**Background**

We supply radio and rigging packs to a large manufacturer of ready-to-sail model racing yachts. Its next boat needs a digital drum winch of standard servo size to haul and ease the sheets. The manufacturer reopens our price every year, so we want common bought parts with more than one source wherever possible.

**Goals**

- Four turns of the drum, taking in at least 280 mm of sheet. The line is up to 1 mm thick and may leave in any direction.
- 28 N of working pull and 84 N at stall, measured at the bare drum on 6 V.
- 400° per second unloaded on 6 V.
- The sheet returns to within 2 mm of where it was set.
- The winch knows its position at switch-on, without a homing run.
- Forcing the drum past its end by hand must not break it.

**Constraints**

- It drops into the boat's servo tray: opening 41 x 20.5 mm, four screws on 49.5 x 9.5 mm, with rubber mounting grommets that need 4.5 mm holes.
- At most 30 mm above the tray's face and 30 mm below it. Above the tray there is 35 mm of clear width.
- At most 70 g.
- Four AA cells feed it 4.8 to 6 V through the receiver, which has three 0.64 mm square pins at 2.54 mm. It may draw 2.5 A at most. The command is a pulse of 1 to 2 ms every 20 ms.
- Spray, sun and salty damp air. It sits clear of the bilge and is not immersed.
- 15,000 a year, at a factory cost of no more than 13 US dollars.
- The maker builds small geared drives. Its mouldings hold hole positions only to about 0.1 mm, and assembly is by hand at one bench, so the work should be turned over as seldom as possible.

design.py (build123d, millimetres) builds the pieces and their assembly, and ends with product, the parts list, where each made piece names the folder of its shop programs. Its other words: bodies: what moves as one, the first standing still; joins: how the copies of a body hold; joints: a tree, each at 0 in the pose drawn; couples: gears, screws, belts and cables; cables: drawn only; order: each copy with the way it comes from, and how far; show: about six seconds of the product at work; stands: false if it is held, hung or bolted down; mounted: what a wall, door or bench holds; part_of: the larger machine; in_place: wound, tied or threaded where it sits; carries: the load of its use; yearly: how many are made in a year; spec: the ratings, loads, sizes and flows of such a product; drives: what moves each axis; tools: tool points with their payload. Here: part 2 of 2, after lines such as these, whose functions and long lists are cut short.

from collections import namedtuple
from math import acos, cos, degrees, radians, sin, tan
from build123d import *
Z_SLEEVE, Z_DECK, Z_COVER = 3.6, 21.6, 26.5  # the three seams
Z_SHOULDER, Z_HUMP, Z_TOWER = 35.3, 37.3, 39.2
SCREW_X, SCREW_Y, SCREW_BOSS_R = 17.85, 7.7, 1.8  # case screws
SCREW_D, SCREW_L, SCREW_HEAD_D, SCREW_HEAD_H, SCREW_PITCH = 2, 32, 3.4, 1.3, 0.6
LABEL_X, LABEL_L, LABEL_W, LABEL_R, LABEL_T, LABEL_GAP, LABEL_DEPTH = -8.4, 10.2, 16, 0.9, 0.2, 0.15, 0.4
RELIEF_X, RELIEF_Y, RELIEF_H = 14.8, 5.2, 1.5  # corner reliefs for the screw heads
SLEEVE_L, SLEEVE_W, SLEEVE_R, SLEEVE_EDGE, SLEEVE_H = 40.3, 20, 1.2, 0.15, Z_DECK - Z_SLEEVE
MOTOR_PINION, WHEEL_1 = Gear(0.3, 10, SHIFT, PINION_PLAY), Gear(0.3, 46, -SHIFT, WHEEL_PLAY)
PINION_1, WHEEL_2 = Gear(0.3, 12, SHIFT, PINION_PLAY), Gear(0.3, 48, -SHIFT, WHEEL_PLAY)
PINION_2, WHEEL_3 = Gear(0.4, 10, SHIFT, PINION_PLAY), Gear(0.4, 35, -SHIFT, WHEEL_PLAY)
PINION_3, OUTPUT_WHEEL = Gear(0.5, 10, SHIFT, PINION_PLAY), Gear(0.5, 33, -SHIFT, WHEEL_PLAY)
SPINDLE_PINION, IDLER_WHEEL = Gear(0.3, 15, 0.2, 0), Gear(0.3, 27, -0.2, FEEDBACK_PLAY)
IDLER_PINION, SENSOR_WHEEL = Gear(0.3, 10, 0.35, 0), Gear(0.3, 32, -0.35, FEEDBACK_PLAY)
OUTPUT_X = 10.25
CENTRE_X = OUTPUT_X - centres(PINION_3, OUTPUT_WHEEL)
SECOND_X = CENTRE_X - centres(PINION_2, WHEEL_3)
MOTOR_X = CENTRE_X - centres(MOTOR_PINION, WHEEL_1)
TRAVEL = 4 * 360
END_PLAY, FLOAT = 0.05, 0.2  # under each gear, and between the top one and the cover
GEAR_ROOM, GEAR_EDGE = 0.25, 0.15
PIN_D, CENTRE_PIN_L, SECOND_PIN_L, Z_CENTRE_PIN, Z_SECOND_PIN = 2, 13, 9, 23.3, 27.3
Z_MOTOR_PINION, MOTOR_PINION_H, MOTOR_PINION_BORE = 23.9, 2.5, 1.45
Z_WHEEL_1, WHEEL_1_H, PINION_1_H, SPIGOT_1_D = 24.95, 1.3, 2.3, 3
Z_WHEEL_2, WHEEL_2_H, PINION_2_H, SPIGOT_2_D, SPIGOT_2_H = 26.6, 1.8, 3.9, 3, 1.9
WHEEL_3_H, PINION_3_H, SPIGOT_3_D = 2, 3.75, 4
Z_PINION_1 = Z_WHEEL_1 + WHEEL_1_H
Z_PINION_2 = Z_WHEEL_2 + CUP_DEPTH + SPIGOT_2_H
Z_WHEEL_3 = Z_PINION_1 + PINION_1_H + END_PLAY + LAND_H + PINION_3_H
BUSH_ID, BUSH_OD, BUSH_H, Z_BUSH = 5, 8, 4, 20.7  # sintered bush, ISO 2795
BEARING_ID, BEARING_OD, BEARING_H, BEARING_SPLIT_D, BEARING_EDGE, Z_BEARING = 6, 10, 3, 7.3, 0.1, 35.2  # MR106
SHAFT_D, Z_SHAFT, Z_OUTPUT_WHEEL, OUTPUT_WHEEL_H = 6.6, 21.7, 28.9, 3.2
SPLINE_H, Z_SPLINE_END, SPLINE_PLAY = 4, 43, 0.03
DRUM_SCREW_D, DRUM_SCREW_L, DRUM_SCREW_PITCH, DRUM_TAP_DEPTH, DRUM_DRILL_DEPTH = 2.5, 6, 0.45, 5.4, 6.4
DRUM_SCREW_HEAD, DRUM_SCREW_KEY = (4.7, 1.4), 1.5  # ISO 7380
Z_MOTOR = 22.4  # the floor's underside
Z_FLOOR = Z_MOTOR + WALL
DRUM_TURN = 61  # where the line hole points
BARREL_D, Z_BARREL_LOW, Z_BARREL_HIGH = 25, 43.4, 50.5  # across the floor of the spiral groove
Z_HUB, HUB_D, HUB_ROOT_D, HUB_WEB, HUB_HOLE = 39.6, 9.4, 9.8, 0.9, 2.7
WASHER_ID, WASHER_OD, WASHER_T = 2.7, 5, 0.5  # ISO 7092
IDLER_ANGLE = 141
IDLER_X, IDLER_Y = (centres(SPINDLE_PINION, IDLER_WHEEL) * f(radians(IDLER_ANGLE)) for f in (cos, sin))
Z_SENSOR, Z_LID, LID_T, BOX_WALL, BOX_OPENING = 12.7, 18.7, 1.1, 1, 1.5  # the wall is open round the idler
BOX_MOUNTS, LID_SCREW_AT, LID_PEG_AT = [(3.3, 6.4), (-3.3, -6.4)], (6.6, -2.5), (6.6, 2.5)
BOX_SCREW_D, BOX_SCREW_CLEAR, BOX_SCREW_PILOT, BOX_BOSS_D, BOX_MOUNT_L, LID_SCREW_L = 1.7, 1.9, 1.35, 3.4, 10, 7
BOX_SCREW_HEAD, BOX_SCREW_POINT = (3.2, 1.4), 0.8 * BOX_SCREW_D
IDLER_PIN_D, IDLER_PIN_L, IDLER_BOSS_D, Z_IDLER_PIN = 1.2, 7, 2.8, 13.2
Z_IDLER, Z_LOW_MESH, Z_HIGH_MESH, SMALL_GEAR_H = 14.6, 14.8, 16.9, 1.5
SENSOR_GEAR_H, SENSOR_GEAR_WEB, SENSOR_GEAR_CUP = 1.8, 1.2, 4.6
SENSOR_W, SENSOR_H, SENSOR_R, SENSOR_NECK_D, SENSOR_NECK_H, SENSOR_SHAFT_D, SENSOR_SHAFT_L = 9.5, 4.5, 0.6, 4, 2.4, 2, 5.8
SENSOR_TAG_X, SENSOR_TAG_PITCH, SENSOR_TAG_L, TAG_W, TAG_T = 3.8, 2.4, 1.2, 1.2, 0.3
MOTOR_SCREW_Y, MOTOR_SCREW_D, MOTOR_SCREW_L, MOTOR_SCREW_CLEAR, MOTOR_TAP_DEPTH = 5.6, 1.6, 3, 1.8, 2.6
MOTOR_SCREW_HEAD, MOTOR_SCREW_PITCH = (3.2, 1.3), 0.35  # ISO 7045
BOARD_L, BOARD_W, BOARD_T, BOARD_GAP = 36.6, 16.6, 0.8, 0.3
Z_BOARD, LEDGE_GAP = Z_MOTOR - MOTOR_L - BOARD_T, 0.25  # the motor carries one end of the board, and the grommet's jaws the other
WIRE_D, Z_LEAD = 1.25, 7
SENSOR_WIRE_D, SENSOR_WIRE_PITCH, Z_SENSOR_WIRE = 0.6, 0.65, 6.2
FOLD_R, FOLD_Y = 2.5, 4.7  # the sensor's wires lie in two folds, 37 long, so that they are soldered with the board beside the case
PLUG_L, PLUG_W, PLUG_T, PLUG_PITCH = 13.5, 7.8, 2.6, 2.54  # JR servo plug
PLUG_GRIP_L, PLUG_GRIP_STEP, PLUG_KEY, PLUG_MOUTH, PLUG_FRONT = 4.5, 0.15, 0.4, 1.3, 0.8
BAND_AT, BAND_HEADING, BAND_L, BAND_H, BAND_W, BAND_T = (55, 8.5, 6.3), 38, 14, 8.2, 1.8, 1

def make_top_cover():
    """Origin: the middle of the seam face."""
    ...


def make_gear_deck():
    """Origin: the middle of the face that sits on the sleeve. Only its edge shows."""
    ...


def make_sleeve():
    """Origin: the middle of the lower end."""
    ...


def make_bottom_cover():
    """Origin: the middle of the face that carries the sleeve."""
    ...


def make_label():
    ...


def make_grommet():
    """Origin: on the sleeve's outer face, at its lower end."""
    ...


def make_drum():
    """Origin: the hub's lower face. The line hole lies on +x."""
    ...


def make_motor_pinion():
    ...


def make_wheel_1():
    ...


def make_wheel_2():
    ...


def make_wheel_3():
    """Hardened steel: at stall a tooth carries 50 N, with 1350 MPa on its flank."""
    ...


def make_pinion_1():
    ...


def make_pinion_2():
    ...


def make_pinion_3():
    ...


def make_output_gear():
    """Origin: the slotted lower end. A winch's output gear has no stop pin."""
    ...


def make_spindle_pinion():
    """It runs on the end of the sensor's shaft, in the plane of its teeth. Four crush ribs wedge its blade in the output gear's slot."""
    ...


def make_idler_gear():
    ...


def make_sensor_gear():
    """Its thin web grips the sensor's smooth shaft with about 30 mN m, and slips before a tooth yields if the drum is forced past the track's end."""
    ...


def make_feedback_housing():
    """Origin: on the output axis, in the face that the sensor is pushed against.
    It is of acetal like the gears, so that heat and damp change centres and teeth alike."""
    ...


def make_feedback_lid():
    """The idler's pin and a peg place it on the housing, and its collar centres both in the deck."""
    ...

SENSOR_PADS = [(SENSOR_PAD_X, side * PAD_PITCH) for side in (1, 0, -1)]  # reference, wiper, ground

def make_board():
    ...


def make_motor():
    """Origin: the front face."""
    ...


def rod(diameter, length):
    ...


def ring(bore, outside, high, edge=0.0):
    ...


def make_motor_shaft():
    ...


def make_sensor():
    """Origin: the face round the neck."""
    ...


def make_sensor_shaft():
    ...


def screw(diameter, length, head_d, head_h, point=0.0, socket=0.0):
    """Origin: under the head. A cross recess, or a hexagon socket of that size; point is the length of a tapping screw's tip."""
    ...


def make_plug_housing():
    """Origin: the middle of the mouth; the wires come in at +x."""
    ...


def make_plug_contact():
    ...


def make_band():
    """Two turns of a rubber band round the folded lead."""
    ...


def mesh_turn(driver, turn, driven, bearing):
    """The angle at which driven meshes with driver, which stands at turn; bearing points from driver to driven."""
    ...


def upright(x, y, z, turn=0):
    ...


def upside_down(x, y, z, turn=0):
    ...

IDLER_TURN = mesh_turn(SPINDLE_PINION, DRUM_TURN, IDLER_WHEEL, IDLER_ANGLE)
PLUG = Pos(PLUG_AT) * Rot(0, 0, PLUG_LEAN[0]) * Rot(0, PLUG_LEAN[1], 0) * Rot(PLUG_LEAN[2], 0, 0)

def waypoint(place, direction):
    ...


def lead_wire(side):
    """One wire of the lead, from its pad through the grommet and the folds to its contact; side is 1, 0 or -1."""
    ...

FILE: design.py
def sensor_wire(side):
    """One wire from the sensor's tag to its pad, in two folds between the sensor and the board's parts."""
    tag = Vector(OUTPUT_X + SENSOR_TAG_X, side * SENSOR_TAG_PITCH, Z_SENSOR - SENSOR_H - SENSOR_TAG_L)
    pad = Vector(*SENSOR_PADS[1 - side], Z_BOARD + BOARD_T)
    way = [waypoint(tag, (-1, -0.8, -0.5))]
    for x, turn in ((pad.X + 3 * FOLD_R, -1), (pad.X + FOLD_R, 1)):
        centre, r = Vector(x, turn * FOLD_Y, Z_SENSOR_WIRE), FOLD_R + turn * side * SENSOR_WIRE_PITCH
        way += [waypoint(centre + (r, 0, 0), (0, turn, 0)), waypoint(centre + (0, turn * r, 0), (-1, 0, 0)), waypoint(centre - (r, 0, 0), (0, -turn, 0))]
    return way + [waypoint(pad, (0.7 * side, -0.2, -1))]


if __name__ == "__main__":
    case_screw = screw(SCREW_D, SCREW_L, SCREW_HEAD_D, SCREW_HEAD_H)
    motor_screw = screw(MOTOR_SCREW_D, MOTOR_SCREW_L, *MOTOR_SCREW_HEAD)
    mount_screw = screw(BOX_SCREW_D, BOX_MOUNT_L, *BOX_SCREW_HEAD, point=BOX_SCREW_POINT)
    contact = make_plug_contact()
    assembly = Compound(children=[
        upright(0, 0, Z_DECK) * make_gear_deck(),  # Gear deck-1
        upright(0, 0, Z_COVER) * make_top_cover(),  # Top cover-1
        upright(0, 0, Z_SLEEVE) * make_sleeve(),  # Sleeve-1
        upright(0, 0, Z_SLEEVE) * make_bottom_cover(),  # Bottom cover-1
        upright(LABEL_X, 0, Z_HUMP - LABEL_DEPTH) * make_label(),  # Label-1
        *[upside_down(x * SCREW_X, y * SCREW_Y, RELIEF_H) * case_screw for x in (-1, 1) for y in (-1, 1)],  # Case screw
        upright(MOTOR_X, 0, Z_MOTOR) * make_motor(),  # Motor-1
        upright(MOTOR_X, 0, Z_MOTOR - MOTOR_TAP_DEPTH + END_PLAY) * make_motor_shaft(),  # Motor rotor-1
        *[upright(MOTOR_X, y * MOTOR_SCREW_Y, Z_FLOOR) * motor_screw for y in (-1, 1)],  # Motor screw
        upside_down(MOTOR_X, 0, Z_MOTOR_PINION + MOTOR_PINION_H) * make_motor_pinion(),  # Motor pinion-1
        upright(CENTRE_X, 0, Z_CENTRE_PIN) * rod(PIN_D, CENTRE_PIN_L),  # Centre pin-1
        upright(SECOND_X, 0, Z_SECOND_PIN) * rod(PIN_D, SECOND_PIN_L),  # Second pin-1
        upright(CENTRE_X, 0, Z_WHEEL_1, mesh_turn(MOTOR_PINION, 0, WHEEL_1, 0)) * make_wheel_1(),  # First wheel-1
        upright(CENTRE_X, 0, Z_PINION_1) * make_pinion_1(),  # First pinion-1
        upright(SECOND_X, 0, Z_WHEEL_2, mesh_turn(PINION_1, 0, WHEEL_2, 180)) * make_wheel_2(),  # Second wheel-1
        upright(SECOND_X, 0, Z_PINION_2) * make_pinion_2(),  # Second pinion-1
        upside_down(CENTRE_X, 0, Z_WHEEL_3 + WHEEL_3_H, mesh_turn(PINION_2, 0, WHEEL_3, 0)) * make_wheel_3(),  # Third wheel-1
        upside_down(CENTRE_X, 0, Z_WHEEL_3, mesh_turn(OUTPUT_WHEEL, DRUM_TURN, PINION_3, 180)) * make_pinion_3(),  # Third pinion-1
        upright(OUTPUT_X, 0, Z_SHAFT, DRUM_TURN) * make_output_gear(),  # Output gear-1
        upright(OUTPUT_X, 0, Z_BUSH) * ring(BUSH_ID, BUSH_OD, BUSH_H, GEAR_EDGE),  # Bush-1
        upright(OUTPUT_X, 0, Z_BEARING) * ring(BEARING_ID, BEARING_SPLIT_D, BEARING_H, BEARING_EDGE),  # Bearing inner ring-1
        upright(OUTPUT_X, 0, Z_BEARING) * ring(BEARING_SPLIT_D + 2 * END_PLAY, BEARING_OD, BEARING_H, BEARING_EDGE),  # Bearing outer ring-1
        upright(OUTPUT_X, 0, Z_HUB, DRUM_TURN) * make_drum(),  # Drum-1
        upright(OUTPUT_X, 0, Z_SPLINE_END + HUB_WEB) * ring(WASHER_ID, WASHER_OD, WASHER_T),  # Drum washer-1
        upright(OUTPUT_X, 0, Z_SPLINE_END + HUB_WEB + WASHER_T) * screw(DRUM_SCREW_D, DRUM_SCREW_L, *DRUM_SCREW_HEAD, socket=DRUM_SCREW_KEY),  # Drum screw-1
        upright(OUTPUT_X, 0, Z_HIGH_MESH, DRUM_TURN) * make_spindle_pinion(),  # Spindle pinion-1
        upright(OUTPUT_X + IDLER_X, IDLER_Y, Z_IDLER, IDLER_TURN) * make_idler_gear(),  # Idler gear-1
        upright(OUTPUT_X + IDLER_X, IDLER_Y, Z_IDLER_PIN) * rod(IDLER_PIN_D, IDLER_PIN_L),  # Idler pin-1
        upside_down(OUTPUT_X, 0, Z_LOW_MESH + SENSOR_GEAR_H, mesh_turn(IDLER_PINION, IDLER_TURN, SENSOR_WHEEL, IDLER_ANGLE + 180)) * make_sensor_gear(),  # Sensor gear-1
        upright(OUTPUT_X, 0, Z_SENSOR) * make_sensor(),  # Potentiometer-1
        upright(OUTPUT_X, 0, Z_SENSOR - SENSOR_H / 2 + END_PLAY) * make_sensor_shaft(),  # Potentiometer shaft-1
        upright(OUTPUT_X, 0, Z_SENSOR) * make_feedback_housing(),  # Feedback housing-1
        upright(OUTPUT_X, 0, Z_LID) * make_feedback_lid(),  # Feedback lid-1
        upright(OUTPUT_X + LID_SCREW_AT[0], LID_SCREW_AT[1], Z_LID + LID_T) * screw(BOX_SCREW_D, LID_SCREW_L, *BOX_SCREW_HEAD, point=BOX_SCREW_POINT),  # Lid screw-1
        *[upright(OUTPUT_X + x, y, Z_FLOOR) * mount_screw for x, y in BOX_MOUNTS],  # Feedback screw
        upright(0, 0, Z_BOARD) * make_board(),  # Board-1
        upright(SLEEVE_L / 2, 0, Z_SLEEVE) * make_grommet(),  # Grommet-1
        PLUG * make_plug_housing(),  # Plug housing-1
        *[PLUG * Pos(PLUG_FRONT, side * PLUG_PITCH, 0) * contact for side in (-1, 0, 1)],  # Plug contact
        upright(*BAND_AT, BAND_HEADING + 90) * Rot(90, 0, 0) * make_band(),  # Rubber band-1
    ])


# ---- Product

UP, DOWN = [0, 0, 1], [0, 0, -1]
CASE_GREY = "#aeb2b5 plastic"
MOTOR_UNIT = "brushed DC can motor 17 x 19, 6 V, 14200 rpm, 7.5 mN m and 2.2 A at stall, 1.5 shaft knurled to 1.56"
SENSOR_UNIT = "servo potentiometer 9.5 mm, 5k linear, 270 degrees, 2 mN m to turn, round 2 h6 brass shaft with 0.02 play"
BEARING_UNIT = "ball bearing MR106-2RS 6 x 10 x 3, stainless, sealed"
PLUG_UNIT = "JR servo plug, 3 crimp sockets at 2.54 mm, 3 A"
LINE_AT = [OUTPUT_X, -BARREL_D / 2, (Z_BARREL_LOW + Z_BARREL_HIGH) / 2]
WORKING_NM, STALL_NM, VOLTS, STALL_AMPS = 0.35, 1.05, 6, 2.2
WORKING_PULL, STALL_PULL = (round(torque * 1000 / (BARREL_D / 2)) for torque in (WORKING_NM, STALL_NM))


def made(name, material, finish):
    return {name: {"folder": name.lower().replace(" ", "_"), "material": material, "finish": finish}}


def hinge(name, x, y, z, **more):
    return {"name": name, "type": "hinge", "on": "case", "moves": name, "at": [x, y, z], "axis": UP, **more}


def mesh(follows, drive, following, driving, *copies):
    return {"follows": follows, "drive": drive, "ratio": -driving.teeth / following.teeth, "between": list(copies)}


def put(*copies, way=UP, travel=20):
    return {"put": list(copies), "from": way, "travel": travel}


product = {
    "name": "RC sail winch servo",
    "yearly": 15000,
    "pieces": {
        **made("Top cover", "PA6-GF30", CASE_GREY),
        **made("Gear deck", "PA6-GF30", CASE_GREY),
        **made("Bottom cover", "PA6-GF30", CASE_GREY),
        **made("Sleeve", "aluminium 6063-T6", "anodised aluminium"),
        **made("Drum", "acetal (POM)", "#ff4a08 plastic"),  # a grade stabilised against sunlight
        **made("Label", "PET", "white plastic"),
        **made("Grommet", "rubber EPDM", "black rubber"),
        **made("Motor pinion", "brass C360", "brass"),
        **made("First wheel", "brass C360", "brass"),
        **made("Second wheel", "brass C360", "brass"),
        **made("Third wheel", "alloy steel 42CrMo4", "blackened steel"),
        **made("First pinion", "alloy steel 42CrMo4", "blackened steel"),
        **made("Second pinion", "alloy steel 42CrMo4", "blackened steel"),
        **made("Third pinion", "alloy steel 42CrMo4", "blackened steel"),
        **made("Output gear", "stainless steel 420", "stainless steel"),
        **made("Spindle pinion", "acetal (POM)", "white plastic"),
        **made("Idler gear", "acetal (POM)", "white plastic"),
        **made("Sensor gear", "acetal (POM)", "white plastic"),
        **made("Feedback housing", "acetal (POM)", "black plastic"),
        **made("Feedback lid", "acetal (POM)", "black plastic"),
        **made("Board", "FR4", "green plastic"),
        "Motor": {"bought": MOTOR_UNIT, "material": "steel", "finish": "zinc steel", "grams": 16,
                  "threads": [{"male": False, "d": MOTOR_SCREW_D, "pitch": MOTOR_SCREW_PITCH, "from": [0, y, 0], "to": [0, y, -MOTOR_TAP_DEPTH]} for y in (-MOTOR_SCREW_Y, MOTOR_SCREW_Y)]},
        "Motor rotor": {"bought": MOTOR_UNIT, "material": "steel", "finish": "steel", "grams": 0.09},  # only the shaft; the armature is weighed with the can
        "Potentiometer": {"bought": SENSOR_UNIT, "material": "PBT", "finish": "black plastic", "grams": 0.8},
        "Potentiometer shaft": {"bought": SENSOR_UNIT, "material": "brass", "finish": "brass", "grams": 0.17},
        "Bearing inner ring": {"bought": BEARING_UNIT, "material": "stainless steel", "finish": "steel", "grams": 0.3},
        "Bearing outer ring": {"bought": BEARING_UNIT, "material": "stainless steel", "finish": "steel", "grams": 0.45},
        "Bush": {"bought": "sintered bronze bush 5 x 8 x 4, ISO 2795, oil-filled", "material": "sintered bronze", "finish": "bronze", "grams": 0.8},
        "Centre pin": {"bought": "ground shaft pin 2 h6 x 13, hardened", "material": "hardened steel, 60 HRC", "finish": "ground steel", "grams": 0.32},
        "Second pin": {"bought": "ground shaft pin 2 h6 x 9, hardened", "material": "hardened steel, 60 HRC", "finish": "ground steel", "grams": 0.22},
        "Idler pin": {"bought": "ground shaft pin 1.2 h6 x 7, hardened", "material": "hardened steel, 60 HRC", "finish": "ground steel", "grams": 0.06},
        "Case screw": {"bought": "thread-forming screw for plastics 2 x 32, pan head 3.4, cross recess, A4 stainless", "material": "stainless steel 316", "finish": "stainless steel", "grams": 0.8,
                       "threads": [{"male": True, "d": SCREW_D, "pitch": -SCREW_PITCH, "from": [0, 0, -SCREW_L * 0.7], "to": [0, 0, -SCREW_L]}]},
        "Motor screw": {"bought": "ISO7045 M1.6x3"},  # bought with a locking patch on its thread
        "Feedback screw": {"bought": "TAPPING 1.7x10"},
        "Lid screw": {"bought": "TAPPING 1.7x7"},
        "Drum screw": {"bought": "ISO7380 M2.5x6", "material": "stainless steel 316", "finish": "stainless steel"},  # bought with a nylon locking patch
        "Drum washer": {"bought": "small washer ISO 7092, 2.7 x 5 x 0.5, stainless", "material": "stainless steel", "finish": "stainless steel", "grams": 0.05},
        "Plug housing": {"bought": PLUG_UNIT, "material": "PBT", "finish": "black plastic", "grams": 0.25},
        "Plug contact": {"bought": PLUG_UNIT, "material": "phosphor bronze", "finish": "gold", "grams": 0.06},
        "Rubber band": {"bought": "rubber band 25 x 1.8 x 1", "material": "rubber", "finish": "#f1eedf rubber", "grams": 0.1},
    },
    "bodies": {
        "case": ["Gear deck-1"],
        "drum": ["Output gear-1", "Bearing inner ring-1", "Drum-1", "Drum washer-1", "Drum screw-1", "Spindle pinion-1"],
        "gear 3": ["Third wheel-1", "Third pinion-1"],
        "gear 2": ["Second wheel-1", "Second pinion-1"],
        "gear 1": ["First wheel-1", "First pinion-1"],
        "rotor": ["Motor rotor-1", "Motor pinion-1"],
        "idler": ["Idler gear-1"],
        "sensor": ["Sensor gear-1", "Potentiometer shaft-1"],
    },
    "joins": [
        ["Motor pinion-1", "Motor rotor-1", "press"],
        ["First pinion-1", "First wheel-1", "press"],
        ["Second pinion-1", "Second wheel-1", "press"],
        ["Third pinion-1", "Third wheel-1", "press"],
        # Bush and bearing each lie between the floor of their seat and a shoulder of the output gear, which is a push fit in the bearing.
        ["Bush-1", "Gear deck-1", "press"],
        ["Bearing outer ring-1", "Top cover-1", "press"],
        *[[pin, seat, "press"] for pin in ("Centre pin-1", "Second pin-1") for seat in ("Gear deck-1", "Top cover-1")],
        ["Idler pin-1", "Feedback housing-1", "press"],
        ["Potentiometer-1", "Feedback housing-1", "snap"],
        ["Sensor gear-1", "Potentiometer shaft-1", "press"],  # a slip clutch, by which the sensor is also centred
        ["Board-1", "Motor-1", "solder"],
        ["Board-1", "Grommet-1", "clamp"],
        ["Label-1", "Top cover-1", "glue"],
    ],
    "joints": [
        hinge("drum", OUTPUT_X, 0, Z_BEARING, range=[-TRAVEL / 2, TRAVEL / 2]),
        hinge("gear 3", CENTRE_X, 0, Z_WHEEL_3),
        hinge("gear 2", SECOND_X, 0, Z_PINION_2),
        hinge("gear 1", CENTRE_X, 0, Z_PINION_1),
        hinge("rotor", MOTOR_X, 0, Z_MOTOR),
        hinge("idler", OUTPUT_X + IDLER_X, IDLER_Y, Z_HIGH_MESH),
        hinge("sensor", OUTPUT_X, 0, Z_SENSOR),
    ],
    "couples": [
        mesh("gear 3", "drum", PINION_3, OUTPUT_WHEEL, "Third pinion-1", "Output gear-1"),
        mesh("gear 2", "gear 3", PINION_2, WHEEL_3, "Second pinion-1", "Third wheel-1"),
        mesh("gear 1", "gear 2", PINION_1, WHEEL_2, "First pinion-1", "Second wheel-1"),
        mesh("rotor", "gear 1", MOTOR_PINION, WHEEL_1, "Motor pinion-1", "First wheel-1"),
        mesh("idler", "drum", IDLER_WHEEL, SPINDLE_PINION, "Idler gear-1", "Spindle pinion-1"),
        mesh("sensor", "idler", SENSOR_WHEEL, IDLER_PINION, "Sensor gear-1", "Idler gear-1"),
    ],
    # 14,200 rpm / 212.5 is 0.9 s a turn unloaded; 7.5 mN m x 212.5 x 0.66, greased, is 1.05 N m at stall. At work it gives a third of that, at 1.35 s a turn.
    "drives": [{"joint": "drum", "by": ["Motor-1", "Motor rotor-1"], "rated": WORKING_NM, "peak": STALL_NM, "speed": 400, "brake": False}],
    "tools": [{"on": "Drum-1", "at": LINE_AT, "payload_kg": WORKING_PULL / 10}],  # no weight, but the line's pull along the case
    # Supply rail: 4.8 to 6 V from the boat's four AA cells, by receiver, plug and the red and brown 0.25 mm2 wires to J1;
    #   0.15 A idle, 0.8 A at work, 2.2 A at stall. The boat's switch is the only stop.
    # Logic rail: 3.3 V, 10 mA, from regulator U2 to controller U1 and the potentiometer.
    # Command: a pulse of 1 to 2 ms on the yellow wire to J1, and through R5 to U1.
    # Motor: H-bridge Q1 to Q4, with Q5 and Q6 for the high sides; its two tabs are soldered into the board at M1.
    #   Before it reverses, U1 shorts the motor to slow it, waits 0.1 ms and raises the drive gradually.
    #   It cuts the drive after 3 s of stall; its program is left out
    # Potentiometer: three wires to RV1; the wiper goes to an analogue input of U1.
    "cables": [
        *[{"d": WIRE_D, "finish": f"{colour} plastic", "through": lead_wire(side)} for side, colour in ((1, "#ffb000"), (0, "#e01424"), (-1, "#80503c"))],
        *[{"d": SENSOR_WIRE_D, "finish": f"{colour} plastic", "through": sensor_wire(side)} for side, colour in ((1, "red"), (0, "white"), (-1, "black"))],
    ],
    # Grease: synthetic (PAO) lithium-complex, NLGI 2, with EP additives and rust inhibitor, safe on plastics; 0.4 g in all.
    # The case is built from above as far as the top cover, turned over once and finished from below, and turned back for the drum.
    "order": [
        {"group": "feedback unit", "steps": [
            {"put": ["Feedback housing-1"]},
            put("Potentiometer-1", "Potentiometer shaft-1", way=DOWN),
            put("Idler pin-1"), put("Sensor gear-1"),
            put("Idler gear-1"), put("Spindle pinion-1"),  # grease in both bores and on the teeth
            put("Feedback lid-1"), put("Lid screw-1"),
        ]},
        {"group": "motor with pinion", "steps": [{"put": ["Motor-1", "Motor rotor-1"]}, put("Motor pinion-1")]},
        {"group": "deck", "steps": [{"put": ["Gear deck-1"]}, put("Bush-1", "Centre pin-1", "Second pin-1")]},
        {"put": ["@feedback unit", "@motor with pinion"]},  # they stand side by side in a nest
        put("@deck"),
        put("Feedback screw-1", "Feedback screw-2", "Motor screw-1", "Motor screw-2"),
        {"group": "first gear", "steps": [{"put": ["First wheel-1"]}, put("First pinion-1")]},
        put("@first gear"),  # grease on both pins, in the bore, on both thrust faces and on the teeth, the motor pinion's too
        {"group": "second gear", "steps": [{"put": ["Second wheel-1"]}, put("Second pinion-1")]},
        put("@second gear"),  # grease in bore and cup, and on the teeth
        put("Output gear-1"),  # pushed over the spindle's blade; grease on the teeth
        {"group": "third gear", "steps": [{"put": ["Third wheel-1"]}, put("Third pinion-1", way=DOWN)]},
        put("@third gear"),  # grease in the bore, on both thrust faces and on the teeth
        {"group": "top", "steps": [{"put": ["Top cover-1"]}, put("Bearing inner ring-1", "Bearing outer ring-1", way=DOWN)]},
        put("@top"),  # grease fills the gap round the shaft in the tower; the cover stays on by its fit on the pins
        put("Sleeve-1", way=DOWN, travel=25),
        # On the bench, the lead (with its plug and grommet on) and the sensor's wires are soldered into the open board, their six joints are
        # varnished on both faces, and the grommet is slid along the lead onto the board's end and glued to the lead. With the board beside the case,
        # the wires are soldered to the sensor's tags and varnished. Board and grommet then go in as one, so the lead needs no slack inside;
        # the motor's tabs are soldered from outside and varnished.
        {"group": "board with lead", "steps": [{"put": ["Board-1"]}, put("Grommet-1", way=[1, 0, 0])]},
        put("@board with lead", way=DOWN),
        put("Bottom cover-1", way=DOWN),
        put("Case screw-1", "Case screw-2", "Case screw-3", "Case screw-4", way=DOWN, travel=35),
        put("Label-1"), put("Drum-1"), put("Drum washer-1"), put("Drum screw-1"),  # the drum goes on with the sensor at mid-travel
        put("Plug housing-1", "Plug contact-1", "Plug contact-2", "Plug contact-3"),
        {"put": ["Rubber band-1"], "in_place": "wound"},
    ],
    "show": [
        {"move": {"drum": TRAVEL / 2}, "seconds": 1.8, "steady": True},
        {"move": {"drum": -TRAVEL / 2}, "seconds": 3.6, "steady": True},
        {"move": {"drum": 0}, "seconds": 1.8, "steady": True},
    ],
    "stands": False,
    "mounted": ["Top cover-1"],
    "part_of": "model yacht",  # mounted clear of the bilge: the seams have no gaskets; varnish guards the board and its joints, and grease the gears
    "carries": [{"on": ["Drum-1"], "newtons": WORKING_PULL, "way": [-1, 0, 0]}],
    "spec": {
        "grams": 69,
        "volts": VOLTS,
        "loads": [{"joint": "drum", "newton_metres": STALL_NM}, {"on": "Drum-1", "newtons": STALL_PULL, "way": [-1, 0, 0], "at": LINE_AT}],
    },
}
